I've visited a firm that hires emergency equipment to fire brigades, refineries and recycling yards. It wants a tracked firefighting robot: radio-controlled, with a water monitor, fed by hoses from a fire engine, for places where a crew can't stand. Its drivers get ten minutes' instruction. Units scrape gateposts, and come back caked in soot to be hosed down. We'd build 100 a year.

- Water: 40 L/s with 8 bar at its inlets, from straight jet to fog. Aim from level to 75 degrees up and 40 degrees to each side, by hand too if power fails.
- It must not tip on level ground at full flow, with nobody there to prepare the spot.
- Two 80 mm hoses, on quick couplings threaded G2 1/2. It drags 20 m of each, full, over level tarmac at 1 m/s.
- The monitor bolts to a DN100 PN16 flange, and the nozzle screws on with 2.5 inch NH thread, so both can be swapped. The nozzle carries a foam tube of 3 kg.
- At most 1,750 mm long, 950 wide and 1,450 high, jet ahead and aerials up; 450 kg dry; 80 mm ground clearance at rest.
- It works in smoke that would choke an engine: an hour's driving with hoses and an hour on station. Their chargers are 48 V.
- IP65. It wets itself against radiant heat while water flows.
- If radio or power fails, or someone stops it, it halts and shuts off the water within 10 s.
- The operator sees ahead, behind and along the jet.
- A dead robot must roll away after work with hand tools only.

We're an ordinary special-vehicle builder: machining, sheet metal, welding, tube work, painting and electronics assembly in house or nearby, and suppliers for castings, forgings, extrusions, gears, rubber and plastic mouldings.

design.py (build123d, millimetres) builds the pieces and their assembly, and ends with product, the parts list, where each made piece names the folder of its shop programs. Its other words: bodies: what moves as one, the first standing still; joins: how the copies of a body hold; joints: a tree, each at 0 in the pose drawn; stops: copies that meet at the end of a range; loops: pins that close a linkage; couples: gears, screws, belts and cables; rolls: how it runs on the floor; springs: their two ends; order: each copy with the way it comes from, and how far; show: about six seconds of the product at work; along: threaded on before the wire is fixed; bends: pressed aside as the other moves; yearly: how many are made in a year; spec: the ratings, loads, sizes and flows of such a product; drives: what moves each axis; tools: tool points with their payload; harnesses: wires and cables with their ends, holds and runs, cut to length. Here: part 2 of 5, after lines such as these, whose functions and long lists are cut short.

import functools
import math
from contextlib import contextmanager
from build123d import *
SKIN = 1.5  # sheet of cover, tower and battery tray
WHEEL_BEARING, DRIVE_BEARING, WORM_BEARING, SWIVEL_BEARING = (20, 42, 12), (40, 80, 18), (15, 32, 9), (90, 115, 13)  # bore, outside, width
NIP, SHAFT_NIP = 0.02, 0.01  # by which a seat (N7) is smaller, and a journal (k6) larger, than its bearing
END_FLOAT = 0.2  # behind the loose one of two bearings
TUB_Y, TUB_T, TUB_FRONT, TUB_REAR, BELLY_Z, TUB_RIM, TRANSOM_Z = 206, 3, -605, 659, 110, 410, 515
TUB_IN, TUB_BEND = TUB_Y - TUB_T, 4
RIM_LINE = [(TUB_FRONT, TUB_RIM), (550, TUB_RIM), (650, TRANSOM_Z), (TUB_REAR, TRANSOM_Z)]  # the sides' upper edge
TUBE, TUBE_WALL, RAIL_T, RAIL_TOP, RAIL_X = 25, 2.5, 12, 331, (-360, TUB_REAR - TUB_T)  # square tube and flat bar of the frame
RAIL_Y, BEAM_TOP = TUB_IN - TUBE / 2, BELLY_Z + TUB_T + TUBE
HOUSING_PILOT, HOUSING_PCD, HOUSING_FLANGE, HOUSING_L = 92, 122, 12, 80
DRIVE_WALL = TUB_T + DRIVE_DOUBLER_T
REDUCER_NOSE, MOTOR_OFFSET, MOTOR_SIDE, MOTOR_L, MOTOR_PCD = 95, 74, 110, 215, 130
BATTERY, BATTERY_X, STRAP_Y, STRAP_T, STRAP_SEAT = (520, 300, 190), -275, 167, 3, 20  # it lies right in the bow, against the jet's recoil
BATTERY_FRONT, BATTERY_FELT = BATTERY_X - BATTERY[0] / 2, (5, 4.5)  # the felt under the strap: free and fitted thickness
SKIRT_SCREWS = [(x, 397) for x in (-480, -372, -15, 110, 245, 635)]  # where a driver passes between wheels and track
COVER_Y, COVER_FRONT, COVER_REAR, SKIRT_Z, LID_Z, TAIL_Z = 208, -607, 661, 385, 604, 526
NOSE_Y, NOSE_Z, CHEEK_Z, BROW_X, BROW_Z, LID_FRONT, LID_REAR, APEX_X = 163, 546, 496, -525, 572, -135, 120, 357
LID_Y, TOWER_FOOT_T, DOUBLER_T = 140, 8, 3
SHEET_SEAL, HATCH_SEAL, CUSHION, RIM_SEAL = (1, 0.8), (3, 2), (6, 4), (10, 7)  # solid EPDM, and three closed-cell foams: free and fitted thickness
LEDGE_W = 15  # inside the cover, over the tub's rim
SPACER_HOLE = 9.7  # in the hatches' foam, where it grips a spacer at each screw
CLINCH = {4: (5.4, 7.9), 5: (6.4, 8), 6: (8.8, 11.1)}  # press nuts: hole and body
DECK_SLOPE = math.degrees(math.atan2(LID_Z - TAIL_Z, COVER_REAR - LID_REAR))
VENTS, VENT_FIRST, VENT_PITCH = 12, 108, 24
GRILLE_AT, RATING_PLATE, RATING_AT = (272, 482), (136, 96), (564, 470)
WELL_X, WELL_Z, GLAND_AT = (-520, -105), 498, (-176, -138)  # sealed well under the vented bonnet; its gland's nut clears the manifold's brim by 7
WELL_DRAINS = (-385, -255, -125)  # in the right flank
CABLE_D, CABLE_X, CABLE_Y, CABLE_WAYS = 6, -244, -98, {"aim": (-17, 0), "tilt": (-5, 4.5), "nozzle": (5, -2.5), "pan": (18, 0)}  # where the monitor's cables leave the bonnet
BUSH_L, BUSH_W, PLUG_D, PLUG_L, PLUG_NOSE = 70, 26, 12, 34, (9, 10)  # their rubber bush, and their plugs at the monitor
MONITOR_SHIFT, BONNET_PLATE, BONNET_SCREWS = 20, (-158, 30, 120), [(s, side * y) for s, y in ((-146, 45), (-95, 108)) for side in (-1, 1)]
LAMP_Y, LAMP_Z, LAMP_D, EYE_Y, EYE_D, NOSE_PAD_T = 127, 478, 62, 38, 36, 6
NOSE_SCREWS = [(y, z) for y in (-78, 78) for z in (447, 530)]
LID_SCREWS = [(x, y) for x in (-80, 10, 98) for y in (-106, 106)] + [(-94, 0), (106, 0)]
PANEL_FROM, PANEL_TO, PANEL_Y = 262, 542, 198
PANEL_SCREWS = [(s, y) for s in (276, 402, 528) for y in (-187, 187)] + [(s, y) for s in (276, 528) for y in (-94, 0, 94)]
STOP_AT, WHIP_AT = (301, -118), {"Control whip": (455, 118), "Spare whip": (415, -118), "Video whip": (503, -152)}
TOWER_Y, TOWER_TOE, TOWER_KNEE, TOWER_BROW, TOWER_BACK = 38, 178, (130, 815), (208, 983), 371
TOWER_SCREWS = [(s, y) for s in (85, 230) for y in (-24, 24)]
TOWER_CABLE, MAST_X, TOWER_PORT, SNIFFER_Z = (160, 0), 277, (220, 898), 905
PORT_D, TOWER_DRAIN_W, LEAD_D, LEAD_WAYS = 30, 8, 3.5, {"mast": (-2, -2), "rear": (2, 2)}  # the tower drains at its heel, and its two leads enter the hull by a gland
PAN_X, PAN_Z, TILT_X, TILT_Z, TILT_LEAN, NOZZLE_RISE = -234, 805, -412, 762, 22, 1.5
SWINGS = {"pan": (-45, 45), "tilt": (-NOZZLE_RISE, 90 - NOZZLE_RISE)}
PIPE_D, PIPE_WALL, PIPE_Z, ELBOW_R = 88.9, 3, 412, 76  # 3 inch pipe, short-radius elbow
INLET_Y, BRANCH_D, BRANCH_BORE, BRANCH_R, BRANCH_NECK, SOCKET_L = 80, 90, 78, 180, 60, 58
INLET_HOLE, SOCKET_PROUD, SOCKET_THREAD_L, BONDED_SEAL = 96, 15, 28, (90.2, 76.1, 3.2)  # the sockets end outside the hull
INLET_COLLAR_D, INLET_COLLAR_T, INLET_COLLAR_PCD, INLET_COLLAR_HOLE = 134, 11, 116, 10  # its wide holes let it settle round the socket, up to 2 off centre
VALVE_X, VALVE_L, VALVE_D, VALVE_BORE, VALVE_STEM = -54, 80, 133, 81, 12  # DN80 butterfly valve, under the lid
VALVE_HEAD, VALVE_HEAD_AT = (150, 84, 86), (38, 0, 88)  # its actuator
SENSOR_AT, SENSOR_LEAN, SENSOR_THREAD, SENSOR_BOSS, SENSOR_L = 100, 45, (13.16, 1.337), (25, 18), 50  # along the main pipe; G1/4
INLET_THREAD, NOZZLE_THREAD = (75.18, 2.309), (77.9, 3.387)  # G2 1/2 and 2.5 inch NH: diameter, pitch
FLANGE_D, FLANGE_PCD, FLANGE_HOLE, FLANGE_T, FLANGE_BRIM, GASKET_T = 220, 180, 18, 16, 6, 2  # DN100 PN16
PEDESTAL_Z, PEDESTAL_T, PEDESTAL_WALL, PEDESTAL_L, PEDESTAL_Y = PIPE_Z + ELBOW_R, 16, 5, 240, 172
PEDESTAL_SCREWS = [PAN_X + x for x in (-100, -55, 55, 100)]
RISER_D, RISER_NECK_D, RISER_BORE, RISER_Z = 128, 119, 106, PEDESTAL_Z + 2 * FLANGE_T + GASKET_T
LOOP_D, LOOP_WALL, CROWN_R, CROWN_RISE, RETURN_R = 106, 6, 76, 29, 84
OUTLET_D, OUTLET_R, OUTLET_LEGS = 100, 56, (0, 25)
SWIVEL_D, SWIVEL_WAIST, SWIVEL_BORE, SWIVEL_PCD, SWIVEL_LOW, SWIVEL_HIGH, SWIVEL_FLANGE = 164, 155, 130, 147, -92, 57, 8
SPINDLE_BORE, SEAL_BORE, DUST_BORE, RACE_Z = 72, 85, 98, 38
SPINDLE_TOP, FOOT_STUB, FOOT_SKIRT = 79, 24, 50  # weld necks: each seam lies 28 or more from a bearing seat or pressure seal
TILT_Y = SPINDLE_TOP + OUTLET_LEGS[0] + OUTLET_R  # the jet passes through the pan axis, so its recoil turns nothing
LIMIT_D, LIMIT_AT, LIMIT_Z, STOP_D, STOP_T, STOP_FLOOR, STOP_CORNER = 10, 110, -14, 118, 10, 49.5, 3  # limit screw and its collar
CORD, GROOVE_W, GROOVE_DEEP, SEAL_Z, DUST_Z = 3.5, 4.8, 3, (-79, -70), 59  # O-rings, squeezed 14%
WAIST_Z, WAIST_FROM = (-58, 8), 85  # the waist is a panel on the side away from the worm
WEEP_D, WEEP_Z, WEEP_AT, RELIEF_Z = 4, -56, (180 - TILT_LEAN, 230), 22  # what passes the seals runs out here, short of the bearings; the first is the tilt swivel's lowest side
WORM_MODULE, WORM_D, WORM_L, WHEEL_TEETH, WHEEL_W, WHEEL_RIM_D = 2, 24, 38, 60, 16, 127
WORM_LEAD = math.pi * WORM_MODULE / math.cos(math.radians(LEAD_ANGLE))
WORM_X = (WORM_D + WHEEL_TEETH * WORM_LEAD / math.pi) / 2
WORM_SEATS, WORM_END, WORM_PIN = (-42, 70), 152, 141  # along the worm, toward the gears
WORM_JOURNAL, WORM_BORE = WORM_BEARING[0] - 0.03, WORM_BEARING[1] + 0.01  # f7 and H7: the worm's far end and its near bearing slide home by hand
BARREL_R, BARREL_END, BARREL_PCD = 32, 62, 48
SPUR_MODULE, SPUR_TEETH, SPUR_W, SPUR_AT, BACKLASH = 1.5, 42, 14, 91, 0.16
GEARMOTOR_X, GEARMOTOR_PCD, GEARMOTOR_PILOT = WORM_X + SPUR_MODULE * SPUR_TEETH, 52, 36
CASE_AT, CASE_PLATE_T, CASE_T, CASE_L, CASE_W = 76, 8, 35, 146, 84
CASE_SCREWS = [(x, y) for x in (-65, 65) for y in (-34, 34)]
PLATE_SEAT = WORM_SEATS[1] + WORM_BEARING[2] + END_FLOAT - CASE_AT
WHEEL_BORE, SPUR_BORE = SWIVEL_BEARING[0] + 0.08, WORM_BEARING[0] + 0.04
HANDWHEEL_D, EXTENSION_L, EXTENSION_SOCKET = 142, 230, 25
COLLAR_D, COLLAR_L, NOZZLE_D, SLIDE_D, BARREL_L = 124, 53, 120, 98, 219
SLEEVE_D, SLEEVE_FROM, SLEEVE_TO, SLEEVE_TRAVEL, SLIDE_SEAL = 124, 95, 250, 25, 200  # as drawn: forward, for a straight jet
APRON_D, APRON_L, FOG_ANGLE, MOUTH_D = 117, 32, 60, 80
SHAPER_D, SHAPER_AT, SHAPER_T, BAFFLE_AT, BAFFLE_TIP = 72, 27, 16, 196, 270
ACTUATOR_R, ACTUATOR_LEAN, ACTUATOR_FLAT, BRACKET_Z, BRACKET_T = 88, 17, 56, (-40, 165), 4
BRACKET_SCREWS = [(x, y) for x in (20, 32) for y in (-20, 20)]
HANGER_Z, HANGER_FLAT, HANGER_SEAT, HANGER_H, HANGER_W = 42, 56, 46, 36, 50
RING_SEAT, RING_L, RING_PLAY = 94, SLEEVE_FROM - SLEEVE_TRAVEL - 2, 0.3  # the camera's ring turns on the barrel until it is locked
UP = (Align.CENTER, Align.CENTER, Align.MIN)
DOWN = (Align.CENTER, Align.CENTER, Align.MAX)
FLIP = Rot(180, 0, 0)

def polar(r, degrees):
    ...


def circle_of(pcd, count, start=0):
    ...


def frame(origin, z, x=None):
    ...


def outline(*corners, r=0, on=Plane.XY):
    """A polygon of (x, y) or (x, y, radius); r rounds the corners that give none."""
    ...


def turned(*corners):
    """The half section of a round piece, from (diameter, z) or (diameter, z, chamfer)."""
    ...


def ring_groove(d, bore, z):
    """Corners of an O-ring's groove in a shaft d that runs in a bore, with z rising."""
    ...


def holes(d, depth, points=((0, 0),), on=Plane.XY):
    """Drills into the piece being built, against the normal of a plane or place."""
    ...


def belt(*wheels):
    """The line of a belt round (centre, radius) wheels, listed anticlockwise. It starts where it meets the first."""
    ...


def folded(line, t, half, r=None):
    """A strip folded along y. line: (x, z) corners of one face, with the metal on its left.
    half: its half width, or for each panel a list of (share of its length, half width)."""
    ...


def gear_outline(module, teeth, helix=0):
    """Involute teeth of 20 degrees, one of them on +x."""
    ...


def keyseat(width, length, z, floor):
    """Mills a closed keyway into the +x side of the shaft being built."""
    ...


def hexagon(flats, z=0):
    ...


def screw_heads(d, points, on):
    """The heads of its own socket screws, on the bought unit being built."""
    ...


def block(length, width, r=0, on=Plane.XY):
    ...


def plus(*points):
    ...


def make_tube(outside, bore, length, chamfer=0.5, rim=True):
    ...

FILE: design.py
def make_battery_pad():
    with BuildPart() as pad:
        extrude(block(TUBE, BATTERY[1] - 20), BATTERY_FELT[0])
    return pad.part


# The reducer's frame: z out along the drive shaft, 0 on the inside of the doubler; the motor lies toward -x.
MOTOR_ON_REDUCER = frame((-REDUCER_NOSE, 0, -MOTOR_OFFSET), (-1, 0, 0), (0, 1, 0))


def make_reducer_case():
    with BuildPart() as case:
        extrude(block(150, 150, 25, Plane.XY.offset(-12)), -125)
        Cylinder(72, 12, align=DOWN)
        Cylinder(DRIVE_BEARING[1] / 2 - 0.03, DRIVE_WALL, align=UP)
        extrude(block(MOTOR_SIDE + 4, MOTOR_SIDE + 4, 8, MOTOR_ON_REDUCER), -30)
        holes(70, DRIVE_WALL, on=Plane.XY.offset(DRIVE_WALL))
        holes(60.1, 130)
        holes(80.1, 12.2, on=Plane.XY.offset(-109.9))
        holes(10, 22, circle_of(HOUSING_PCD, 6))
        holes(95, 4, on=MOTOR_ON_REDUCER)
        holes(32.1, REDUCER_NOSE - 20, on=MOTOR_ON_REDUCER)
        holes(42.1, 10.2, on=MOTOR_ON_REDUCER * Pos(0, 0, -29.9))
        holes(8, 18, circle_of(MOTOR_PCD, 4, 45), MOTOR_ON_REDUCER)
    return case.part


def make_reducer_output():
    with BuildPart() as sleeve:
        revolve(turned((40.05, -130), (60, -130), (60, -122), (80, -122), (80, -110), (60, -110), (60, 0), (40.05, 0, 1)), Axis.Z)
        Box(23.3, 12, 130, align=(Align.MIN, Align.CENTER, Align.MAX), mode=Mode.SUBTRACT)
    return sleeve.part


def make_reducer_input():
    with BuildPart() as pinion:
        revolve(turned((0, 31 - REDUCER_NOSE), (32, 31 - REDUCER_NOSE, 6), (32, -40), (42, -40), (42, -30), (32, -30), (32, -6), (19, -6, 0.5), (19, -42), (0, -42)), Axis.Z)
        Box(12.3, 6, 42, align=(Align.MIN, Align.CENTER, Align.MAX), mode=Mode.SUBTRACT)
    return pinion.part


MOTOR_BOX = (MOTOR_SIDE / 2 + 14, 0, MOTOR_L - 30)  # top of the terminal box, from which the leads come


def make_drive_motor():
    with BuildPart() as motor:
        extrude(block(MOTOR_SIDE, MOTOR_SIDE, 8), 12)
        with BuildSketch() as stator:
            Rectangle(MOTOR_SIDE, MOTOR_SIDE)
            chamfer(stator.vertices(), 31)
        extrude(amount=MOTOR_L)
        Cylinder(47.47, 3, align=DOWN)
        holes(9, 12, circle_of(MOTOR_PCD, 4, 45), Plane.XY.offset(12))
        with Locations(MOTOR_BOX):
            Box(16, 46, 50, align=(Align.MAX, Align.CENTER, Align.CENTER))
        revolve(turned((0, -3), (19.1, -3), (19.1, 25), (58, 25), (58, MOTOR_L - 25), (19.1, MOTOR_L - 25), (19.1, MOTOR_L), (0, MOTOR_L)), Axis.Z, mode=Mode.SUBTRACT)
    return motor.part


def make_drive_rotor():
    with BuildPart() as rotor:  # keyed shaft, magnets and brake disc
        revolve(turned((0, -40), (19, -40, 1), (19, 25.1), (56, 25.1), (56, MOTOR_L - 25.1), (19, MOTOR_L - 25.1), (19, MOTOR_L + 0.2), (78, MOTOR_L + 0.2), (78, MOTOR_L + 7), (0, MOTOR_L + 7)), Axis.Z)
        with Locations((9, 0, -22)):
            Box(6, 6, 28)
    return rotor.part


def make_drive_brake():
    with BuildPart() as brake:
        revolve(turned((82, 0), (103, 0), (103, 43, 2), (0, 43), (0, 7.2), (82, 7.2)), Axis.Z)
    return brake.part


def make_tow_eye():
    with BuildPart() as eye:  # DIN 580 M16
        revolve(turned((0, -27), (16, -27, 1), (16, 0), (35, 0), (35, 6), (22, 13), (0, 13)), Axis.Z)
        with Locations(Pos(0, 0, 33) * Rot(90, 0, 0)):
            Torus(24.5, 7)
    return eye.part


# ---- Cover and tower

def deck_z(x):
    return LID_Z - (x - LID_REAR) * math.tan(math.radians(DECK_SLOPE))


CHEEK, NOSE, APEX, LID_CORNER = Vector(COVER_FRONT, COVER_Y, CHEEK_Z), Vector(COVER_FRONT, NOSE_Y, NOSE_Z), Vector(APEX_X, COVER_Y, deck_z(APEX_X)), Vector(LID_REAR, LID_Y, LID_Z)
SHOULDER = Plane(CHEEK, APEX - CHEEK, (NOSE - CHEEK).cross(APEX - CHEEK))
FACET = Plane(NOSE, APEX - NOSE, (LID_CORNER - NOSE).cross(APEX - NOSE))
DECK = Pos(LID_REAR, 0, LID_Z) * Rot(0, DECK_SLOPE, 0) * Pos(0, 0, SKIN)  # the outside of the sloping deck


def on_facet(x, z):
    normal = FACET.z_dir
    return Vector(x, NOSE.Y - (normal.X * (x - NOSE.X) + normal.Z * (z - NOSE.Z)) / normal.Y, z)


def between(a, b, x):
    return a + (b - a) * ((x - a.X) / (b.X - a.X))


def flat(plane, *points):
    return [tuple(plane.to_local_coords(p))[:2] for p in points]


BROW, CREST = on_facet(BROW_X, BROW_Z), on_facet(LID_FRONT, LID_Z)
RIVETS = [(x * (RATING_PLATE[0] / 2 - 7), y * (RATING_PLATE[1] / 2 - 7)) for x in (-1, 1) for y in (-1, 1)]


def flank():
    with BuildPart() as side:
        with BuildSketch():
            add(outline((COVER_FRONT, SKIRT_Z), (COVER_REAR, SKIRT_Z, 3), (COVER_REAR, TAIL_Z), (APEX.X, APEX.Z), (COVER_FRONT, CHEEK_Z)))
            for k in range(-3, 4):  # the breather's grille
                with Locations(plus(GRILLE_AT, (0, 10.5 * k))):
                    SlotOverall(28 if k % 2 else 56, 3.5, mode=Mode.SUBTRACT)
        extrude(amount=SKIN)
        holes(7, SKIN, SKIRT_SCREWS, Plane.XY.offset(SKIN))
    return side.part


def make_left_flank():
    with BuildPart() as side:
        add(flank())
        holes(3.3, SKIN, [plus(RATING_AT, p) for p in RIVETS], Plane.XY.offset(SKIN))
    return side.part


def make_right_flank():
    with BuildPart() as side:
        add(flank())
        holes(10, SKIN, [(x, WELL_Z + SKIN + 5) for x in WELL_DRAINS], Plane.XY.offset(SKIN))
    return side.part


def make_shoulder():
    cheek, apex, nose = flat(SHOULDER, CHEEK, APEX, NOSE)
    with BuildPart() as shoulder:
        extrude(outline(cheek, (*apex, 0.6), nose), SKIN)
    return shoulder.part


def make_vent_facet():
    nose, apex, *ridge = flat(FACET, NOSE, APEX, LID_CORNER, CREST, BROW)
    with BuildPart() as facet:
        with BuildSketch():
            add(outline((*nose, 0.6), (*apex, 0.6), *ridge))
            for k in range(VENTS):
                with Locations((VENT_FIRST + k * VENT_PITCH, -24 - k)):
                    SlotOverall(26 + 2 * k, 9, rotation=-62, mode=Mode.SUBTRACT)
        extrude(amount=SKIN)
    return facet.part


BONNET = Plane(between(BROW, CREST, PAN_X).project_to_plane(Plane.XZ), (CREST.X - BROW.X, 0, CREST.Z - BROW.Z), (BROW.Z - CREST.Z, 0, CREST.X - BROW.X))
CABLE_SLOT = Pos(CABLE_X - PAN_X, CABLE_Y)
LID = Plane.XY.offset(LID_Z + SKIN)
HATCH = (176, 184, 12, LID.location * Pos(6, 0))
PANEL_HATCH = (PANEL_TO - PANEL_FROM - 44, 2 * PANEL_Y - 44, 10)
PANEL_MIDDLE = Pos((PANEL_FROM + PANEL_TO) / 2, 0)


def make_top_deck():
    corners, r = [NOSE, BROW, CREST, LID_CORNER], FLANGE_D / 2 + 3
    widths = [[(0, a.Y), (1, b.Y)] for a, b in zip(corners, corners[1:])]
    widths += [[(0, LID_Y), ((APEX_X - LID_REAR) / (COVER_REAR - LID_REAR), COVER_Y), (1, COVER_Y)], [(0, COVER_Y), (1, COVER_Y)]]
    with BuildPart() as deck:
        add(folded([(c.X, c.Z) for c in corners] + [(COVER_REAR, TAIL_Z), (COVER_REAR, TRANSOM_Z - 15)], SKIN, widths))
        with BuildSketch(BONNET):
            add(outline((-r - MONITOR_SHIFT, -r, 100), (r - MONITOR_SHIFT, -r), (r - MONITOR_SHIFT, r), (-r - MONITOR_SHIFT, r, 100), r=70))  # a hand reaches flange bolts and gland here
        extrude(amount=SKIN, mode=Mode.SUBTRACT)
        holes(CLINCH[5][0], SKIN, BONNET_SCREWS, BONNET.offset(SKIN))
        extrude([block(*HATCH), block(*PANEL_HATCH, DECK * PANEL_MIDDLE)], -SKIN, mode=Mode.SUBTRACT)
        holes(CLINCH[5][0], SKIN, LID_SCREWS, LID)
        holes(CLINCH[5][0], SKIN, PANEL_SCREWS, DECK)
        holes(6.6, SKIN, TOWER_SCREWS, DECK)
        holes(20.3, SKIN, [TOWER_CABLE], DECK)
    return deck.part


def make_bonnet_plate():
    front, rear, half = BONNET_PLATE
    with BuildPart() as plate:  # slides round riser and cables from the front, and ends under the lid
        with BuildSketch():
            add(outline((front, -half, 80), (rear, -half), (rear, half), (front, half, 80), r=4))
            for at, r in (((0, 0), RISER_D / 2 + 2), ((CABLE_SLOT.position.X + CABLE_WAYS["aim"][0], CABLE_Y), 9.5)):
                add(Face(belt((at, r), (plus(at, (RISER_D, 0)), r))), mode=Mode.SUBTRACT)
        extrude(amount=SKIN)
        holes(5.5, SKIN, BONNET_SCREWS, Plane.XY.offset(SKIN))
    return plate.part


def make_deck_doubler():
    edge = [(s, LID_Y + (COVER_Y - LID_Y) * s / (APEX_X - LID_REAR) - 5) for s in (65, 245)]
    with BuildPart() as doubler:  # under the tower
        extrude(outline(*edge, *[(s, -y) for s, y in edge[::-1]], r=8), DOUBLER_T)
        holes(6.6, DOUBLER_T, TOWER_SCREWS, Plane.XY.offset(DOUBLER_T))
        holes(44, DOUBLER_T, [TOWER_CABLE], Plane.XY.offset(DOUBLER_T))
    return doubler.part


def make_cable_bush():
    with BuildPart() as bush:  # keeps the cables off the sheet's edge; the two that follow the tilt slide in it
        with BuildSketch():
            RectangleRounded(BUSH_L, BUSH_W, 4)
            for key, at in CABLE_WAYS.items():
                with Locations(at):
                    Circle(CABLE_D if key in ("aim", "nozzle") else CABLE_D / 2, mode=Mode.SUBTRACT)
                    Rectangle(1, BUSH_W, align=(Align.CENTER, Align.MAX), mode=Mode.SUBTRACT)  # the slit through which the cable is pressed in
        extrude(amount=NOSE_PAD_T)
    return bush.part


def make_well():
    def wall(x):
        """Half widths of the cover's section, from the floor upward."""
        crease, shoulder, ridge = between(CHEEK, APEX, x), between(NOSE, APEX, x), between(BROW if x < CREST.X else LID_CORNER, CREST, x)
        top = ridge.Z - 0.1
        return top, [(0, COVER_Y)] + [((p.Z - 0.1 - WELL_Z) / (top - WELL_Z), p.Y) for p in (crease, shoulder, ridge)]
    (front_top, front), (rear_top, rear) = wall(WELL_X[0]), wall(WELL_X[1])
    with BuildPart() as well:
        add(folded([(WELL_X[0], front_top), (WELL_X[0], WELL_Z), (WELL_X[1], WELL_Z), (WELL_X[1], rear_top)], SKIN, [[(1 - s, w) for s, w in front[::-1]], [(0, COVER_Y), (1, COVER_Y)], rear]))
        holes(FLANGE_D + 4, SKIN, [(PAN_X, 0)], Plane.XY.offset(WELL_Z + SKIN))
        holes(32.3, SKIN, [GLAND_AT], Plane.XY.offset(WELL_Z + SKIN))
    return well.part


def nose_plate(inset, bottom, corner, t, margin, screw):
    half = [(COVER_Y - inset - corner, bottom), (COVER_Y - inset, bottom + corner)][not corner:] + [(COVER_Y - inset, CHEEK_Z), (NOSE_Y - inset / 2, NOSE_Z)]
    with BuildPart() as plate:
        extrude(outline(*half, *[(-y, z) for y, z in half[::-1]]), t)
        holes(LAMP_D + margin, t, [(-LAMP_Y, LAMP_Z), (LAMP_Y, LAMP_Z)], Plane.XY.offset(t))
        holes(EYE_D + margin, t, [(-EYE_Y, LAMP_Z), (EYE_Y, LAMP_Z)], Plane.XY.offset(t))
        holes(screw, t, NOSE_SCREWS, Plane.XY.offset(t))
    return plate.part


def make_front_wall():
    return nose_plate(0, SKIRT_Z, 0, SKIN, 0.4, CLINCH[5][0])


def make_nose_pad():
    return nose_plate(0, SKIRT_Z, 0, NOSE_PAD_T, 11, 6)


def make_nose_mask():
    return nose_plate(8, 414, 35, SKIN, 11, 5.5)


def lid_outline(t, screw):
    with BuildPart() as lid:
        extrude(outline((PAN_X + 22, -CREST.Y), (LID_REAR - 4, 4 - LID_Y), (LID_REAR - 4, LID_Y - 4), (PAN_X + 22, CREST.Y), r=5), t)
        holes(RISER_D + 6, t, [(PAN_X, 0)], Plane.XY.offset(t))
        holes(screw, t, LID_SCREWS, Plane.XY.offset(t))
    return lid.part


def make_lid():
    return lid_outline(SKIN, 5.5)


def make_lid_gasket():
    with BuildPart() as gasket:
        add(lid_outline(HATCH_SEAL[0], SPACER_HOLE))
        split(bisect_by=Plane.YZ.offset(WELL_X[1]))
        extrude(block(*HATCH[:3], Pos(HATCH[3].position.X, 0)), HATCH_SEAL[0], mode=Mode.SUBTRACT)
    return gasket.part


def make_rear_panel():
    top = Plane.XY.offset(SKIN)
    with BuildPart() as panel:
        extrude(block(PANEL_TO - PANEL_FROM, 2 * PANEL_Y, 6, PANEL_MIDDLE), SKIN)
        holes(5.5, SKIN, PANEL_SCREWS, top)
        holes(22.3, SKIN, [STOP_AT], top)
        holes(16.3, SKIN, WHIP_AT.values(), top)
    return panel.part


def make_panel_gasket():
    t = HATCH_SEAL[0]
    with BuildPart() as gasket:
        extrude(block(PANEL_TO - PANEL_FROM, 2 * PANEL_Y, 6, PANEL_MIDDLE), t)
        extrude(block(*PANEL_HATCH, PANEL_MIDDLE), t, mode=Mode.SUBTRACT)
        holes(SPACER_HOLE, t, PANEL_SCREWS, Plane.XY.offset(t))
    return gasket.part


def over_rim(lift):
    """The line that runs this far above the tub's rim, from end to end of the cover."""
    _, foot, top, _ = RIM_LINE
    shift = -lift * math.tan(math.atan2(top[1] - foot[1], top[0] - foot[0]) / 2), lift
    return [(COVER_FRONT, TUB_RIM + lift), plus(foot, shift), plus(top, shift), (COVER_REAR, TRANSOM_Z + lift)]


def make_side_ledge():
    with BuildPart() as ledge:  # presses the gasket down on the tub's rim; the skirt passes the tub with room to spare
        add(folded(over_rim(RIM_SEAL[1]), SKIN, LEDGE_W / 2))
    return ledge.part


def make_end_ledge():
    with BuildPart() as ledge:
        extrude(block(LEDGE_W, 2 * (COVER_Y - LEDGE_W)), SKIN)
    return ledge.part


def make_side_gasket():
    free, fitted = RIM_SEAL
    front, foot, top, rear = over_rim(fitted)
    with BuildPart() as gasket:
        extrude(outline(*over_rim(fitted - free), rear, (*top, SKIN), (*foot, 2 * SKIN), front), LEDGE_W)
    return gasket.part


def make_end_gasket():
    with BuildPart() as gasket:
        extrude(block(LEDGE_W, 2 * (COVER_Y - LEDGE_W)), RIM_SEAL[0])
    return gasket.part


TOWER_LIFT = SKIN + SHEET_SEAL[1]
TOWER_LINE = [(TOWER_TOE, deck_z(TOWER_TOE) + TOWER_LIFT + 0.05), TOWER_KNEE, TOWER_BROW, (TOWER_BACK, TOWER_BROW[1]), (TOWER_BACK, deck_z(TOWER_BACK) + TOWER_LIFT + 0.05)]


def make_tower_side():
    with BuildPart() as side:
        extrude(outline(*TOWER_LINE), SKIN)
        holes(PORT_D, SKIN, [TOWER_PORT], Plane.XY.offset(SKIN))
    return side.part


def make_tower_front():
    toe = Vector(TOWER_LINE[0]) + (Vector(TOWER_KNEE) - Vector(TOWER_LINE[0])).normalized()
    with BuildPart() as front:
        add(folded([(toe.X, toe.Y), TOWER_KNEE, TOWER_BROW], SKIN, TOWER_Y))
    return front.part

def make_tower_back():
    with BuildPart() as back:
        add(folded(TOWER_LINE[2:], SKIN, TOWER_Y))
        holes(18.2, SKIN, [(MAST_X, 0)], Plane.XY.offset(TOWER_BROW[1] + SKIN))
        holes(22.3, SKIN, [(0, SNIFFER_Z)], Plane.YZ.offset(TOWER_BACK + SKIN))
        holes(TOWER_DRAIN_W, SKIN, [(0, TOWER_LINE[-1][1])], Plane.YZ.offset(TOWER_BACK + SKIN))
    return back.part


def tower_footprint(t, screw):
    cos, sin = polar(1, DECK_SLOPE)
    toe, heel = (TOWER_TOE - 0.2 - LID_REAR - TOWER_LIFT * sin) / cos, (TOWER_BACK - LID_REAR - (TOWER_LIFT + TOWER_FOOT_T) * sin) / cos
    with BuildPart() as plate:
        extrude(block(heel - toe, 2 * TOWER_Y, on=Pos((toe + heel) / 2, 0)), t)
        holes(screw, t, TOWER_SCREWS, Plane.XY.offset(t))
        extrude(block(110, 56, 12, Pos(*TOWER_CABLE)), t, mode=Mode.SUBTRACT)
        extrude(block(heel - TOWER_CABLE[0], TOWER_DRAIN_W, on=Pos(heel, 0)), t, mode=Mode.SUBTRACT)
    return plate.part


def make_tower_foot():
    return tower_footprint(TOWER_FOOT_T, 6)


def make_tower_gasket():
    return tower_footprint(SHEET_SEAL[0], 6.6)


MAST_H = 28
POST_SCREW = frame((0, -13, 15), (0, -1, 0))


def make_camera_post():
    with BuildPart() as post:  # M20 x 1.5 for the camera
        revolve(turned((12, -SKIN, 0.5), (18, -SKIN, 0.4), (18, 0), (40, 0), (40, 4, 1), (26, 4), (26, MAST_H, 0.5), (17.6, MAST_H), (17.6, MAST_H + 3), (20, MAST_H + 3), (20, MAST_H + 14, 1), (12, MAST_H + 14, 0.5)), Axis.Z)
        holes(6, 10, on=POST_SCREW)
    return post.part


def make_mast_camera():
    with BuildPart() as camera:
        revolve(turned((20, 0), (54, 0, 3), (58, 14), (58, 22), (64, 23), (64, 29), (58, 30), (58, 52), (56.5, 53), (58, 54), (58, 66), (60, 67), (60, 74), (50, 80), (50, 86), (86, 90, 2), (86, 134, 3), (0, 134), (0, 16), (20, 16)), Axis.Z)
    return camera.part


def make_rating_plate():
    with BuildPart() as plate:
        extrude(block(*RATING_PLATE, 5), 1)
        holes(3.3, 1, RIVETS, Plane.XY.offset(1))
    return plate.part


# ---- Manifold and pedestal

MANIFOLD_SHIFT = SOCKET_PROUD + TUB_T + 13  # the sockets come down ahead of the collars' nuts


def pipe_slot():
    """The way for the manifold's elbow, open to the rear, and long enough to draw the sockets in through the transom."""
    return Face(belt(((-MANIFOLD_SHIFT, 0), PIPE_D / 2 + 3), ((PEDESTAL_L, 0), PIPE_D / 2 + 10)))


FLANGE_BOLTS = circle_of(FLANGE_PCD, 8, -22.5)


def make_pedestal():
    y, top, toe = PEDESTAL_Y - PEDESTAL_WALL, PEDESTAL_Z - PEDESTAL_T - RAIL_TOP, TUB_IN - 1
    with BuildPart() as pedestal:  # its own x lies across the robot
        add(folded([(-toe, 0), (-y, 0), (-y, top - PEDESTAL_WALL), (y, top - PEDESTAL_WALL), (y, 0), (toe, 0)], PEDESTAL_WALL, PEDESTAL_L / 2, r=5))
        extrude(Pos(0, 0, top) * Rot(0, 0, -90) * pipe_slot(), -PEDESTAL_WALL, dir=(0, 0, 1), mode=Mode.SUBTRACT)
        holes(FLANGE_PCD + 26, PEDESTAL_WALL, on=Plane.XY.offset(top))
        holes(28, PEDESTAL_WALL, [(GLAND_AT[1], PAN_X - GLAND_AT[0])], Plane.XY.offset(top))
        holes(9, PEDESTAL_WALL, [(side * RAIL_Y, x - PAN_X) for side in (-1, 1) for x in PEDESTAL_SCREWS], Plane.XY.offset(PEDESTAL_WALL))
        extrude(block(140, 70, 25, Plane.YZ.location * Pos(0, top / 2)), TUB_Y, both=True, mode=Mode.SUBTRACT)
    return pedestal.part


def make_pedestal_plate():
    with BuildPart() as plate:
        with BuildSketch():
            Circle(PEDESTAL_L / 2 - 6)
            add(pipe_slot(), mode=Mode.SUBTRACT)
        extrude(amount=PEDESTAL_T)
        holes(16, PEDESTAL_T, FLANGE_BOLTS[2:], Plane.XY.offset(PEDESTAL_T))
    return plate.part


def make_manifold_flange():
    bore, top = PIPE_D - 2 * PIPE_WALL, Plane.XY.offset(FLANGE_T)
    with BuildPart() as flange:  # its brim carries the well's seal
        revolve(turned((bore, 0), (FLANGE_D + 24, 0), (FLANGE_D + 24, FLANGE_BRIM), (FLANGE_D, FLANGE_BRIM), (FLANGE_D, FLANGE_T, 1), (bore, FLANGE_T, 1)), Axis.Z)
        holes(FLANGE_HOLE, FLANGE_T, FLANGE_BOLTS[2:], top)
        holes(16, FLANGE_T, FLANGE_BOLTS[:2], top)  # tapped, over the pedestal's slot
    return flange.part


def bend(d, wall, r, angle, before=0, after=0):
    """A pipe that starts along +x and turns toward +y, with a straight before and after."""
    with BuildPart(mode=Mode.PRIVATE) as pipe:
        with BuildSketch(Plane.YZ.offset(before), mode=Mode.PRIVATE) as section:
            Circle(d / 2)
            if wall:
                Circle(d / 2 - wall, mode=Mode.SUBTRACT)
        centre = Axis((before, r, 0), (0, 0, 1))
        revolve(section.sketch.face(), centre, angle)
        if before:
            extrude(section.sketch.face(), -before)
        if after:
            extrude(section.sketch.face().rotate(centre, angle), after)
    return pipe.part


def make_manifold_elbow():
    return bend(PIPE_D, PIPE_WALL, ELBOW_R, 90)


BRANCH_ANGLE = math.degrees(math.acos(1 - INLET_Y / BRANCH_R))
BRANCH_L = BRANCH_R * math.sin(math.radians(BRANCH_ANGLE))
BRANCH_X = TUB_REAR + SOCKET_PROUD - SOCKET_L
PIPE_L, VALVE_PIPE_L = BRANCH_X - BRANCH_L - BRANCH_NECK - VALVE_X - VALVE_L / 2, VALVE_X - VALVE_L / 2 - PAN_X - ELBOW_R


def branch_body(d, past=0):
    """Two legs that start along +x and meet in a bulb, from which the neck goes on."""
    with BuildPart(mode=Mode.PRIVATE) as body:
        add(Pos(-past, -INLET_Y) * bend(d, 0, BRANCH_R, BRANCH_ANGLE - 3, past))
        add(Pos(-past, INLET_Y) * FLIP * bend(d, 0, BRANCH_R, BRANCH_ANGLE - 3, past))
        with Locations(Pos(BRANCH_L, 0) * Rot(0, 90, 0)):
            Sphere(d / 2 + 4)
            Cylinder(d / 2, BRANCH_NECK + past, align=UP)
    return body.part


def make_inlet_branch():
    with BuildPart() as branch:
        add(branch_body(BRANCH_D))
        add(branch_body(BRANCH_BORE, 1), mode=Mode.SUBTRACT)
    return branch.part


SENSOR = Rot(0, 0, SENSOR_LEAN) * frame((PIPE_D / 2 - 5 + SENSOR_BOSS[1], 0, SENSOR_AT), (1, 0, 0), (0, 0, 1))  # the boss's face, in the pipe's frame


def make_main_pipe():
    with BuildPart() as pipe:
        Cylinder(PIPE_D / 2, PIPE_L, align=UP)
        holes(PIPE_D - 2 * PIPE_WALL, PIPE_L, on=Plane.XY.offset(PIPE_L))
        holes(SENSOR_BOSS[0], PIPE_D / 2, on=SENSOR)
    return pipe.part


def make_valve_pipe():
    return flat_ring(PIPE_D, PIPE_D - 2 * PIPE_WALL, VALVE_PIPE_L)


def make_valve_body():
    half, along = VALVE_L / 2, Rot(0, 90, 0)
    end = [(VALVE_D, half - 14, 1), (PIPE_D, half - 14), (PIPE_D, half), (PIPE_D - 2 * PIPE_WALL, half), (VALVE_BORE, 10)]
    with BuildPart() as body:  # the water runs along x; its middle part, with the rubber seat, is out while the ends are welded
        revolve(along * turned(*end, *[(d, -z, *c) for d, z, *c in end[::-1]]), Axis.X)
        extrude(block(36, 36, 4, Plane.XY.offset(PIPE_D / 2)), VALVE_HEAD_AT[2] - PIPE_D / 2)
        extrude(block(*VALVE_HEAD[:2], 12, Pos(*VALVE_HEAD_AT)), VALVE_HEAD[2])
        Cylinder(VALVE_STEM / 2 + 0.03, VALVE_BORE + 30.1, mode=Mode.SUBTRACT)
    return body.part


def make_valve_disc():
    with BuildPart() as disc:  # drawn shut
        Sphere(VALVE_BORE / 2 - 0.02, rotation=(0, 90, 0))
        Box(8, VALVE_BORE, VALVE_BORE, mode=Mode.INTERSECT)
        Cylinder(VALVE_STEM / 2, VALVE_BORE + 30)
    return disc.part


def make_sensor_boss():
    d, length = SENSOR_BOSS
    with BuildPart() as boss:  # G1/4
        revolve(turned((SENSOR_THREAD[0], -length), (d - 0.2, -length, 0.5), (d - 0.2, 0, 0.5), (SENSOR_THREAD[0], 0)), Axis.Z)
    return boss.part


def make_pressure_sensor():
    with BuildPart() as sensor:
        add(panel_fitting(SENSOR_THREAD[0], 12, (19, 0), (19, SENSOR_L - 10, 1), (10, SENSOR_L - 10), (8, SENSOR_L), (0, SENSOR_L)))
        extrude(hexagon(22), 8)
    return sensor.part


def make_inlet_socket():
    with BuildPart() as socket:  # G2 1/2
        revolve(turned((78, 0), (PIPE_D, 0, 2), (PIPE_D, SOCKET_L, 1), (INLET_THREAD[0], SOCKET_L), (INLET_THREAD[0], SOCKET_L - SOCKET_THREAD_L), (78, SOCKET_L - SOCKET_THREAD_L)), Axis.Z)
    return socket.part


def make_inlet_collar():
    bore, floor, t = PIPE_D + 0.2, PIPE_D + 2 * GROOVE_DEEP, INLET_COLLAR_T
    groove = [(bore, (t + GROOVE_W) / 2), (floor, (t + GROOVE_W) / 2), (floor, (t - GROOVE_W) / 2), (bore, (t - GROOVE_W) / 2)]
    with BuildPart() as collar:  # seals on the socket, and leads the hose's side pull into the plane of the transom: its six screws grip with 5 kN
        revolve(turned((bore, 0, 0.8), (INLET_COLLAR_D, 0, 0.5), (INLET_COLLAR_D, t, 0.5), (bore, t, 0.3), *groove), Axis.Z)
        holes(INLET_COLLAR_HOLE, t, circle_of(INLET_COLLAR_PCD, 6), Plane.XY.offset(t))
    return collar.part


def make_drain_valve():
    return panel_fitting(16, 14, (26, 0), (26, 1.5, 0.5), (12, 1.5), (12, -4), (0, -4))


def make_hose_coupling():
    # A bleed hole in the check valve's clapper relieves the water that stands between it and the shut water valve
    with BuildPart() as coupling:
        revolve(turned((65, -26), (INLET_THREAD[0], -26, 1.5), (INLET_THREAD[0], 0), (96, 0), (96, 16, 2), (84, 16), (84, 26), (98, 28), (98, 34), (82, 34), (82, 44), (88, 44), (86, 54), (65, 54)), Axis.Z)
    return coupling.part


def flat_ring(outside, bore, t):
    with BuildPart() as ring:
        Cylinder(outside / 2, t, align=UP)
        holes(bore, t, on=Plane.XY.offset(t))
    return ring.part


def make_flange_gasket():
    with BuildPart() as gasket:
        add(flat_ring(FLANGE_D - 2, PIPE_D, GASKET_T + 0.5))  # squeezed by a fifth
        holes(FLANGE_HOLE, GASKET_T + 0.5, FLANGE_BOLTS, Plane.XY.offset(GASKET_T + 0.5))
    return gasket.part


def make_well_seal():
    return flat_ring(FLANGE_D + 22, FLANGE_D + 1, CUSHION[0])


# ---- Monitor

def make_riser_flange():
    with BuildPart() as flange:
        revolve(turned((84, 0, 1), (FLANGE_D, 0, 1), (FLANGE_D, FLANGE_T, 1), (RISER_BORE - 0.4, FLANGE_T), (RISER_BORE - 0.4, FLANGE_T + 3, 0.8), (84, FLANGE_T + 3, 1)), Axis.Z)
        holes(FLANGE_HOLE, FLANGE_T, FLANGE_BOLTS, Plane.XY.offset(FLANGE_T))
        holes(9, FLANGE_T, swivel_bolts(FOOT_TURNS["pan"]), Plane.XY.offset(FLANGE_T))  # a long key reaches the swivel's screws through these
    return flange.part


FOOT_Z = SWIVEL_LOW - SWIVEL_FLANGE
RISER_L = PAN_Z + FOOT_Z - FOOT_SKIRT - RISER_Z
# One fan ahead and one behind: together they throw a ring of rain over nose, cover and both tracks
SPRINKLERS = [Rot(0, 0, a) * frame((RISER_D / 2, 0, z), (1, 0, 0), (0, 0, 1)) for a, z in ((180, 91), (20, 113))]


def make_riser():
    with BuildPart() as riser:
        revolve(turned((RISER_BORE, 0, 0.5), (RISER_D, 0), (RISER_D, RISER_L), (RISER_BORE, RISER_L, 0.5)), Axis.Z)
        for sprinkler in SPRINKLERS:
            holes(12, 14, on=sprinkler)
    return riser.part


def loop_geometry():
    """The straight between the crown, which leaves the pan swivel upward, and the return, which enters the tilt swivel from the right."""
    start, end = Vector(PAN_X, 0, PAN_Z + SPINDLE_TOP + CROWN_RISE), Vector(TILT_X, TILT_Y - FOOT_Z + FOOT_STUB, TILT_Z)
    up, right, way = Vector(0, 0, 1), Vector(0, 1, 0), Vector(-1, 2, -2)
    for _ in range(200):
        crown, back = up.get_angle(way), way.get_angle(-right)
        first, second = CROWN_R * math.tan(math.radians(crown / 2)), RETURN_R * math.tan(math.radians(back / 2))
        way = end + right * second - start - up * first
    return way.normalized(), way.length - first - second, crown, back, end


LOOP_WAY, LOOP_STRAIGHT, CROWN_ANGLE, RETURN_ANGLE, LOOP_END = loop_geometry()
# outside, wall, radius, angle, straight before and after
CROWN_BEND = (LOOP_D, LOOP_WALL, CROWN_R, CROWN_ANGLE, CROWN_RISE, LOOP_STRAIGHT - 40)
RETURN_BEND = (LOOP_D, LOOP_WALL, RETURN_R, RETURN_ANGLE, 0, 40)
OUTLET_BEND = (OUTLET_D, LOOP_WALL, OUTLET_R, 90, *OUTLET_LEGS)


def make_crown_bend():
    return bend(*CROWN_BEND)


def make_return_bend():
    return bend(*RETURN_BEND)


def make_outlet_bend():
    return bend(*OUTLET_BEND)


WORM = frame((WORM_X, 0, 0), (0, -1, 0), (1, 0, 0))  # in the swivel: z along the worm, toward the gears
CASE = WORM * Pos((GEARMOTOR_X - WORM_X) / 2, 0, CASE_AT)
CASE_SHAFTS = [((WORM_X - GEARMOTOR_X) / 2, 0), ((GEARMOTOR_X - WORM_X) / 2, 0)]
CAP_TURNS, FOOT_TURNS = {"pan": 108, "tilt": 68}, {"pan": 68, "tilt": 126}  # so turned, each bend passes between two screws, and a straight driver reaches them
NIPPLE = frame((-SWIVEL_WAIST / 2, 0, -10), (-1, 0, 0), (0, 0, 1))
LIMIT = Rot(0, 0, LIMIT_AT) * frame((SWIVEL_WAIST / 2, 0, LIMIT_Z), (1, 0, 0), (0, 0, 1))


def swivel_bolts(*turns):
    return [polar(SWIVEL_PCD / 2, turn + a) for turn in turns for a in (-123, -57, 57, 123)]


def radial(angle, z):
    """A place on the swivel's outside, with z pointing away from the axis."""
    return Rot(0, 0, angle) * frame((SWIVEL_D / 2, 0, z), (1, 0, 0), (0, 0, 1))


def housing_casting(stock=0):
    """The swivel housing's outside, drafted along the worm; stock stands on the faces that are machined."""
    low, high, draft = SWIVEL_LOW - stock, SWIVEL_HIGH + stock, math.tan(math.radians(1.2))
    with BuildPart(mode=Mode.PRIVATE) as body:
        revolve(turned((0, low), (SWIVEL_D, low), (SWIVEL_D, high), (0, high)), Axis.Z)
        panel = turned((SWIVEL_D + 2, WAIST_Z[0] - 5), (SWIVEL_WAIST, WAIST_Z[0]), (SWIVEL_WAIST, WAIST_Z[1]), (SWIVEL_D + 2, WAIST_Z[1] + 5))
        revolve(Rot(0, 0, WAIST_FROM) * panel, Axis.Z, 360 - 2 * WAIST_FROM, mode=Mode.SUBTRACT)
        belly = 2 * (BARREL_R + CASE_AT * draft)
        revolve(WORM * turned((0, -BARREL_END), (belly - 2 * BARREL_END * draft, -BARREL_END, 5), (belly, 0), (2 * (BARREL_R - stock * draft), CASE_AT + stock), (0, CASE_AT + stock)), Axis((WORM_X, 0, 0), (0, 1, 0)))
    return body.part


def make_swivel_housing():
    face = WORM * Pos(0, 0, CASE_AT)
    with BuildPart() as housing:
        add(housing_casting())
        revolve(turned((0, SWIVEL_LOW), (SWIVEL_BORE + 2, SWIVEL_LOW), (SWIVEL_BORE, SWIVEL_LOW + 1), (SWIVEL_BORE, SWIVEL_HIGH - 1), (SWIVEL_BORE + 2, SWIVEL_HIGH), (0, SWIVEL_HIGH)), Axis.Z, mode=Mode.SUBTRACT)
        holes(WORM_BORE, CASE_AT - WORM_SEATS[0], on=face)
        holes(WORM_BEARING[1] - NIP, CASE_AT - WORM_SEATS[0] + WORM_BEARING[2], on=face)
        holes(25, CASE_AT - WORM_SEATS[0] + WORM_BEARING[2] + 2, on=face)
        holes(5, 16, circle_of(BARREL_PCD, 4, 45), face)
        holes(8, 20, swivel_bolts(*CAP_TURNS.values()), Plane.XY.offset(SWIVEL_HIGH))  # tapped for both axes
        holes(8, 20, swivel_bolts(*FOOT_TURNS.values()), Plane.XY.offset(SWIVEL_LOW + 20))
        for angle in WEEP_AT:
            holes(WEEP_D, 20, on=radial(angle, WEEP_Z))
        holes(6, 20, on=radial(WEEP_AT[1], RELIEF_Z))
        holes(6, 14, on=NIPPLE)
        holes(LIMIT_D, 14, on=LIMIT)
    return housing.part


RACE_END = RACE_Z + SWIVEL_BEARING[2]


SEAL_END = -89
FOOT_SEAT, FOOT_PILOT = SWIVEL_BEARING[1] + 0.04, SWIVEL_BORE - 0.06  # a sliding seat: no press force goes through the lower bearing's balls


def swivel_foot(*neck):
    """neck: the corners of its weld neck, from the bore round to the back of the flange."""
    floor = -RACE_END - END_FLOAT
    gutter = [(FOOT_PILOT, WEEP_Z - 3), (FOOT_PILOT - 3, WEEP_Z - 3), (FOOT_PILOT - 3, WEEP_Z + 3), (FOOT_PILOT, WEEP_Z + 3)]
    with BuildPart() as foot:
        revolve(turned(*neck, (SWIVEL_D, FOOT_Z, 1), (SWIVEL_D, SWIVEL_LOW, 0.8), (FOOT_PILOT, SWIVEL_LOW), *gutter, (FOOT_PILOT, -RACE_Z, 1), (FOOT_SEAT, -RACE_Z, 0.8),
                       (FOOT_SEAT, floor), (109, floor), (109, -61), (SEAL_BORE + 4, -61), (SEAL_BORE, -65), (SEAL_BORE, SEAL_END), (SEAL_BORE + 1, SEAL_END)), Axis.Z)
        holes(9, SWIVEL_FLANGE, swivel_bolts(0), Plane.XY.offset(SWIVEL_LOW))
        holes(WEEP_D, 32, on=radial(WEEP_AT[0] - FOOT_TURNS["tilt"], WEEP_Z))
    return foot.part


def make_swivel_foot():
    return swivel_foot((LOOP_D - 2 * LOOP_WALL, FOOT_Z - FOOT_STUB), (LOOP_D, FOOT_Z - FOOT_STUB, 0.8), (LOOP_D, FOOT_Z))


def make_pan_swivel_foot():
    return swivel_foot((RISER_BORE, FOOT_Z - 12), (RISER_BORE, FOOT_Z - FOOT_SKIRT), (RISER_D, FOOT_Z - FOOT_SKIRT), (RISER_NECK_D, FOOT_Z))


def make_swivel_cap():
    seat, pilot, top = SWIVEL_BEARING[1] - NIP, SWIVEL_BORE - 0.06, SWIVEL_HIGH + SWIVEL_FLANGE
    with BuildPart() as cap:
        revolve(turned((seat, RACE_Z, 0.8), (pilot, RACE_Z, 1), (pilot, SWIVEL_HIGH), (SWIVEL_D, SWIVEL_HIGH, 0.8), (SWIVEL_D, top, 1), (DUST_BORE, top, 1.2), (DUST_BORE, RACE_END + 2),
                       (109, RACE_END + 2), (109, RACE_END), (seat, RACE_END)), Axis.Z)
        holes(9, SWIVEL_FLANGE, swivel_bolts(0), Plane.XY.offset(top))
    return cap.part


WHEEL_KEY, SPUR_KEY = (6, 6, 25, -5, 41.5), (5, 5, 12, SPUR_AT + SPUR_W / 2, 4.5)  # DIN 6885, as SHAFT_KEYS


SPINDLE_SEAT, SPINDLE_NECK, SPINDLE_Z = SWIVEL_BEARING[0] + SHAFT_NIP, DUST_BORE - 0.3, (-87, -60, SPINDLE_TOP - 6)  # z: its nose, where the seat begins and the neck ends


def make_spindle():
    seat, nose, neck, (tip, start, collar) = SPINDLE_SEAT, SEAL_BORE - 0.2, SPINDLE_NECK, SPINDLE_Z
    with BuildPart() as spindle:
        revolve(turned((SPINDLE_BORE, tip, 2), (nose, tip, 1), *ring_groove(nose, SEAL_BORE, SEAL_Z[0]), *ring_groove(nose, SEAL_BORE, SEAL_Z[1]), (nose, start), (seat, start, 0.8),
                       (seat, -RACE_END - 3.15), (86.5, -RACE_END - 3.15), (86.5, -RACE_END), (seat, -RACE_END), (seat, RACE_END), (neck, RACE_END, 0.5),
                       *ring_groove(neck, DUST_BORE, DUST_Z), (neck, collar), (LOOP_D - 2, collar), (LOOP_D - 2, SPINDLE_TOP, 0.5), (88, SPINDLE_TOP), (SPINDLE_BORE, SPINDLE_TOP - 16)), Axis.Z)
        keyseat(WHEEL_KEY[0], *WHEEL_KEY[2:])
    return spindle.part


def make_wheel_spacer():
    return make_tube(97.5, SWIVEL_BEARING[0] + 0.2, RACE_Z - WHEEL_W / 2, 0.4)


def stop_arc(axis, r):
    """Start, middle and end, at the radius r, of the arc that joins the centres of a stop notch's round corners."""
    side = LIMIT_D / 2 - STOP_CORNER
    start, end = (Vector(math.sqrt(r * r - side * side), way * side).rotate(Axis.Z, LIMIT_AT + a) for way, a in zip((-1, 1), SWINGS[axis]))
    return start, (start + end).normalized() * r, end


def stop_collar(axis):
    top, bore = -WHEEL_W / 2, SWIVEL_BEARING[0] + 0.2
    with BuildPart() as collar:  # the housing's limit screw stands in its notch
        revolve(turned((bore, -RACE_Z, 0.4), (97.5, -RACE_Z, 0.4), (97.5, top - STOP_T), (STOP_D, top - STOP_T), (STOP_D, top, 0.4), (bore, top, 0.4)), Axis.Z)
        with BuildSketch(Plane.XY.offset(top)):
            with BuildLine():
                inner, outer = (ThreePointArc(*stop_arc(axis, r)) for r in (STOP_FLOOR + STOP_CORNER, STOP_D))
                Line(inner @ 0, outer @ 0)
                Line(inner @ 1, outer @ 1)
            make_face()
            offset(amount=STOP_CORNER)
        extrude(amount=-STOP_T, mode=Mode.SUBTRACT)
        Box(SWIVEL_BEARING[0] / 2 + 2.8, WHEEL_KEY[0], RACE_Z, align=(Align.MIN, Align.CENTER, Align.MAX), mode=Mode.SUBTRACT)
    return collar.part


def make_pan_stop_collar():
    return stop_collar("pan")


def make_tilt_stop_collar():
    return stop_collar("tilt")


def tooth_gap(z):
    """The gap that the worm's thread sweeps out of its wheel, in the plane z off their middle."""
    pitch_r, rise, slope = WORM_X - WORM_D / 2, WORM_LEAD / math.tau, math.tan(math.radians(20))
    deepest = math.sqrt((WORM_D / 2 + 1.5 * WORM_MODULE) ** 2 - z * z)
    shallowest = max(deepest - 2.6 * WORM_MODULE, WORM_X - WHEEL_RIM_D / 2)

    def contact(reach, side):
        """The point of the wheel that the thread's flank touches, this far from the worm's axis."""
        r = math.hypot(reach, z)
        along = side * (WORM_LEAD / 4 + BACKLASH / 2 - (r - WORM_D / 2) * slope) + rise * math.asin(z / r)
        y = (reach - WORM_D / 2) / (side * slope * reach / r + rise * z / r ** 2)
        return Vector(WORM_X - reach, y, z).rotate(Axis.Z, math.degrees((along - y) / pitch_r))
    low, high = ([contact(reach, side) for reach in (deepest, (deepest + shallowest) / 2, shallowest)] for side in (-1, 1))
    return Face(Wire([Edge.make_three_point_arc(*low), Edge.make_line(low[2], high[2]), Edge.make_three_point_arc(*high[::-1]), Edge.make_line(high[0], low[0])]))


def make_worm_wheel():
    gap = loft([tooth_gap(share * (WHEEL_W + 0.4)) for share in (-0.5, -0.25, 0, 0.25, 0.5)])
    with BuildPart() as wheel:  # throated, so that the worm bears along lines: 320 MPa at the rated 80 N m, 390 at the peak
        add(make_tube(WHEEL_RIM_D, WHEEL_BORE, WHEEL_W, rim=False))
        Torus(WORM_X, WORM_D / 2 - WORM_MODULE, mode=Mode.SUBTRACT)
        with PolarLocations(0, WHEEL_TEETH, 180 / WHEEL_TEETH):
            add(gap, mode=Mode.SUBTRACT)
        Box(SWIVEL_BEARING[0] / 2 + 2.8, WHEEL_KEY[0], WHEEL_W, align=(Align.MIN, Align.CENTER, Align.CENTER), mode=Mode.SUBTRACT)
    return wheel.part


WORM_TIP, WORM_ROOT = WORM_D + 2 * WORM_MODULE, WORM_D - 2.5 * WORM_MODULE
WORM_GAP = WORM_LEAD / 2 - 2.5 * WORM_MODULE * math.tan(math.radians(20)) + 0.1  # width of the groove's floor


def worm_blank():
    seat, neck, clip = WORM_BEARING[0] + SHAFT_NIP, WORM_ROOT - 0.4, SPUR_AT + SPUR_W
    start = WORM_SEATS[0] - WORM_BEARING[2]
    with BuildPart(mode=Mode.PRIVATE) as blank:
        revolve(turned((0, start), (WORM_JOURNAL, start, 0.6), (WORM_JOURNAL, WORM_SEATS[0]), (neck, WORM_SEATS[0]), (neck, -WORM_L / 2), (WORM_TIP, -WORM_L / 2, 2), (WORM_TIP, WORM_L / 2, 2), (neck, WORM_L / 2), (neck, WORM_SEATS[1]),
                       (seat, WORM_SEATS[1]), (seat, clip), (14.3, clip), (14.3, clip + 1.1), (seat, clip + 1.1), (seat, WORM_END, 1), (0, WORM_END)), Axis.Z)
    return blank.part


def make_worm():
    start, flare = -3.5 * WORM_LEAD, (WORM_TIP - WORM_ROOT + 1) / 2 * math.tan(math.radians(20))
    gap = outline((WORM_ROOT / 2, start - WORM_GAP / 2), (WORM_TIP / 2 + 0.5, start - WORM_GAP / 2 - flare), (WORM_TIP / 2 + 0.5, start + WORM_GAP / 2 + flare), (WORM_ROOT / 2, start + WORM_GAP / 2), on=Plane.XZ)
    turn = Solid.sweep(gap, Wire([Edge.make_helix(WORM_LEAD, WORM_LEAD, WORM_D / 2, center=(0, 0, start))]), is_frenet=True)
    with BuildPart() as worm:  # one start, right hand
        add(worm_blank())
        for k in range(7):
            add(Pos(0, 0, k * WORM_LEAD) * turn, mode=Mode.SUBTRACT)
        keyseat(SPUR_KEY[0], *SPUR_KEY[2:])
        holes(4, 20, [(0, WORM_PIN)], Plane.YZ.offset(10))
    return worm.part


def make_gear_spacer():
    return make_tube(20, WORM_BEARING[0] + 0.2, SPUR_AT - WORM_SEATS[1] - WORM_BEARING[2], 0.3)


def make_spur_gear():
    with BuildPart() as gear:
        extrude(gear_outline(SPUR_MODULE, SPUR_TEETH), SPUR_W)
        holes(SPUR_BORE, SPUR_W, on=Plane.XY.offset(SPUR_W))
        chamfer(gear.edges().filter_by(GeomType.CIRCLE).filter_by(lambda e: e.is_closed), 0.3)
        Box(WORM_BEARING[0] / 2 + 2.3, SPUR_KEY[0], SPUR_W, align=(Align.MIN, Align.CENTER, Align.MIN), mode=Mode.SUBTRACT)
    return gear.part


def case_outline():
    return block(CASE_L, CASE_W, 4)


def make_gear_plate():
    worm, motor = CASE_SHAFTS
    top = Plane.XY.offset(CASE_PLATE_T)
    with BuildPart() as plate:
        extrude(case_outline(), CASE_PLATE_T)
        holes(27, CASE_PLATE_T, [worm], top)
        holes(WORM_BEARING[1], PLATE_SEAT, [worm], FLIP)  # the bearing is the plate's pilot
        holes(GEARMOTOR_PILOT, CASE_PLATE_T, [motor], top)
        holes(5.5, CASE_PLATE_T, [plus(worm, p) for p in circle_of(BARREL_PCD, 4, 45)] + [plus(motor, p) for p in circle_of(GEARMOTOR_PCD, 4, 45)], top)
        holes(5, CASE_PLATE_T, CASE_SCREWS, top)
    return plate.part


CASE_POCKET, SEAL_15 = 26, (15, 26, 7)


def gear_pocket():
    return Face(belt(*[(shaft, SPUR_MODULE * SPUR_TEETH / 2 + 5) for shaft in CASE_SHAFTS]))


def make_gear_case():
    top = Plane.XY.offset(CASE_T)
    with BuildPart() as case:
        extrude(case_outline(), CASE_T)
        extrude(gear_pocket(), CASE_POCKET, dir=(0, 0, 1), mode=Mode.SUBTRACT)
        holes(18, CASE_T, CASE_SHAFTS[:1], top)
        holes(SEAL_15[1], SEAL_15[2] + 0.5, CASE_SHAFTS[:1], top)
        holes(5.5, CASE_T, CASE_SCREWS, top)
        holes(10, 8, CASE_SCREWS, top)
    return case.part


GEARMOTOR_L = 182
MOTOR_SOCKETS = {"pan": frame((0, -27, 20 - GEARMOTOR_L), (0, -1, 1)) * Pos(0, 0, 8), "tilt": frame((0, -27, -80), (-0.8, -1, 0.6)) * Pos(0, 0, 8)}


def make_cable_plug():
    return panel_fitting(*PLUG_NOSE, (PLUG_D, 0), (PLUG_D, 16, 0.5), (10, 16), (10, 22), (8, 23), (7.5, PLUG_L), (0, PLUG_L))


def make_gearmotor(axis):
    with BuildPart() as motor:
        extrude(block(56, 56, 7), -62)
        revolve(turned((0, -GEARMOTOR_L), (54, -GEARMOTOR_L, 3), (54, -66), (48, -66), (48, -60), (GEARMOTOR_PILOT - 0.05, -60), (GEARMOTOR_PILOT - 0.05, 3, 0.5), (0, 3)), Axis.Z)
        holes(20.06, 30, on=Plane.XY.offset(3))
        holes(5, 12, circle_of(GEARMOTOR_PCD, 4, 45))
        screw_heads(4, circle_of(64, 4, 45), Pos(0, 0, -62) * FLIP)
        with Locations(MOTOR_SOCKETS[axis]):
            Cylinder(7, 18, align=DOWN)
        holes(*PLUG_NOSE, on=MOTOR_SOCKETS[axis])
    return motor.part


def make_gearmotor_shaft():
    seat, clip = SPUR_AT - CASE_AT, SPUR_AT + SPUR_W - CASE_AT
    with BuildPart() as shaft:
        revolve(turned((0, -27), (20, -27), (20, seat), (15, seat), (15, clip), (14.3, clip), (14.3, clip + 1.1), (15, clip + 1.1), (15, clip + 3.5, 0.6), (0, clip + 3.5)), Axis.Z)
        keyseat(SPUR_KEY[0], SPUR_KEY[2], SPUR_KEY[3] - CASE_AT, SPUR_KEY[4])
    return shaft.part


def make_handwheel():
    with BuildPart() as wheel:  # z = 0 at its cross pin; the handle is folded onto the spoke
        revolve(turned((15.05, -11, 0.5), (30, -11, 1), (30, 24), (0, 24), (0, WORM_END - WORM_PIN), (15.05, WORM_END - WORM_PIN)), Axis.Z)
        with BuildSketch(Plane.XZ), Locations((HANDWHEEL_D / 2 - 6, 22)):
            RectangleRounded(12, 24, 5.5)
        revolve(axis=Axis.Z)
        with Locations(Rot(0, 0, 68) * Pos(0, 0, 20)):
            Box(HANDWHEEL_D - 18, 32, 10)
            with Locations(Pos(-14, 0, 10) * Rot(0, 90, 0)):
                Cone(9, 11, 88)
        holes(4, 30, on=Plane.YZ.offset(15))
    return wheel.part


def make_extension_shaft():
    socket = WORM_END - WORM_PIN
    with BuildPart() as shaft:  # z = 0 at the pin through the worm
        revolve(turned((15.05, -11, 0.5), (22, -11, 1), (22, EXTENSION_L - 11, 1), (15, EXTENSION_L - 11), (15, EXTENSION_L + socket, 1), (0, EXTENSION_L + socket), (0, EXTENSION_SOCKET - 11), (15.05, EXTENSION_SOCKET - 11)), Axis.Z)
        holes(4, 22, [(0, 0), (0, EXTENSION_L)], Plane.YZ.offset(11))
    return shaft.part

# ---- Nozzle. Its own x points to the actuator; the camera hangs plumb under it.

HANGER = Rot(0, 0, -90 - ACTUATOR_LEAN) * frame((HANGER_FLAT, 0, HANGER_Z), (1, 0, 0), (0, 0, 1))
HANGER_SCREWS = [(0, -11), (0, 11)]
RING_SCREWS = [Rot(0, 0, a) * frame((NOZZLE_D / 2, 0, RING_L / 2), (1, 0, 0), (0, 0, 1)) for a in (120, 210)]  # on the far side
SPANNER_HOLE = Rot(0, 0, 180) * frame(((APRON_D - 1) / 2, 0, RING_L + 12), (1, 0, 0), (0, 0, 1))  # for a DIN 1810 B hook spanner
BRACKETS = [frame((ACTUATOR_FLAT, 0, z), (1, 0, 0), (0, 0, 1)) for z in BRACKET_Z]
BRACKET_L = 39


def bracket_seat(place):
    """The flat, open to the front, and the four tapped holes for a bracket of the actuator."""
    extrude(block(100, 70, on=place * Pos(50, 0)), 10, mode=Mode.SUBTRACT)
    holes(4, 8, BRACKET_SCREWS, place)


def make_outlet_collar():
    major, end = NOZZLE_THREAD[0], SHAPER_AT - 2.5
    with BuildPart() as collar:  # 2.5 inch NH
        revolve(turned((OUTLET_D - 2 * LOOP_WALL, -COLLAR_L), (COLLAR_D, -COLLAR_L, 6), (COLLAR_D, 0, 1), (72.5, 0), (72.5, 6), (major, 6), (major, end, 2), (65, end, 0.5), (65, -10)), Axis.Z)
        bracket_seat(BRACKETS[0])
    return collar.part


def on_fog_cone(d):
    """The z at which the cone of the barrel's lip is d across."""
    return BARREL_L + (d - SLIDE_D + 2) / 2 / math.tan(math.radians(FOG_ANGLE))


def make_nozzle_barrel():
    major, slide, seat, waist = NOZZLE_THREAD[0], SLIDE_D - 0.2, SHAPER_AT + SHAPER_T, RING_SEAT - 0.1
    with BuildPart() as barrel:
        revolve(turned((major, 0), (waist, 0, 0.8), (waist, RING_L), (APRON_D - 1, RING_L, 0.5), (APRON_D - 1, RING_L + APRON_L, 1), (slide, RING_L + APRON_L),
                       *ring_groove(slide, SLIDE_D, SLIDE_SEAL), (slide, BARREL_L, 0.5), (SLIDE_D - 2, BARREL_L), (MOUTH_D, on_fog_cone(MOUTH_D)),
                       (MOUTH_D, seat + 30), (65, seat + 8), (65, seat), (SHAPER_D, seat), (SHAPER_D, SHAPER_AT), (79, SHAPER_AT), (79, SHAPER_AT - 7), (major, SHAPER_AT - 7)), Axis.Z)
        holes(8, 8, on=SPANNER_HOLE)
    return barrel.part
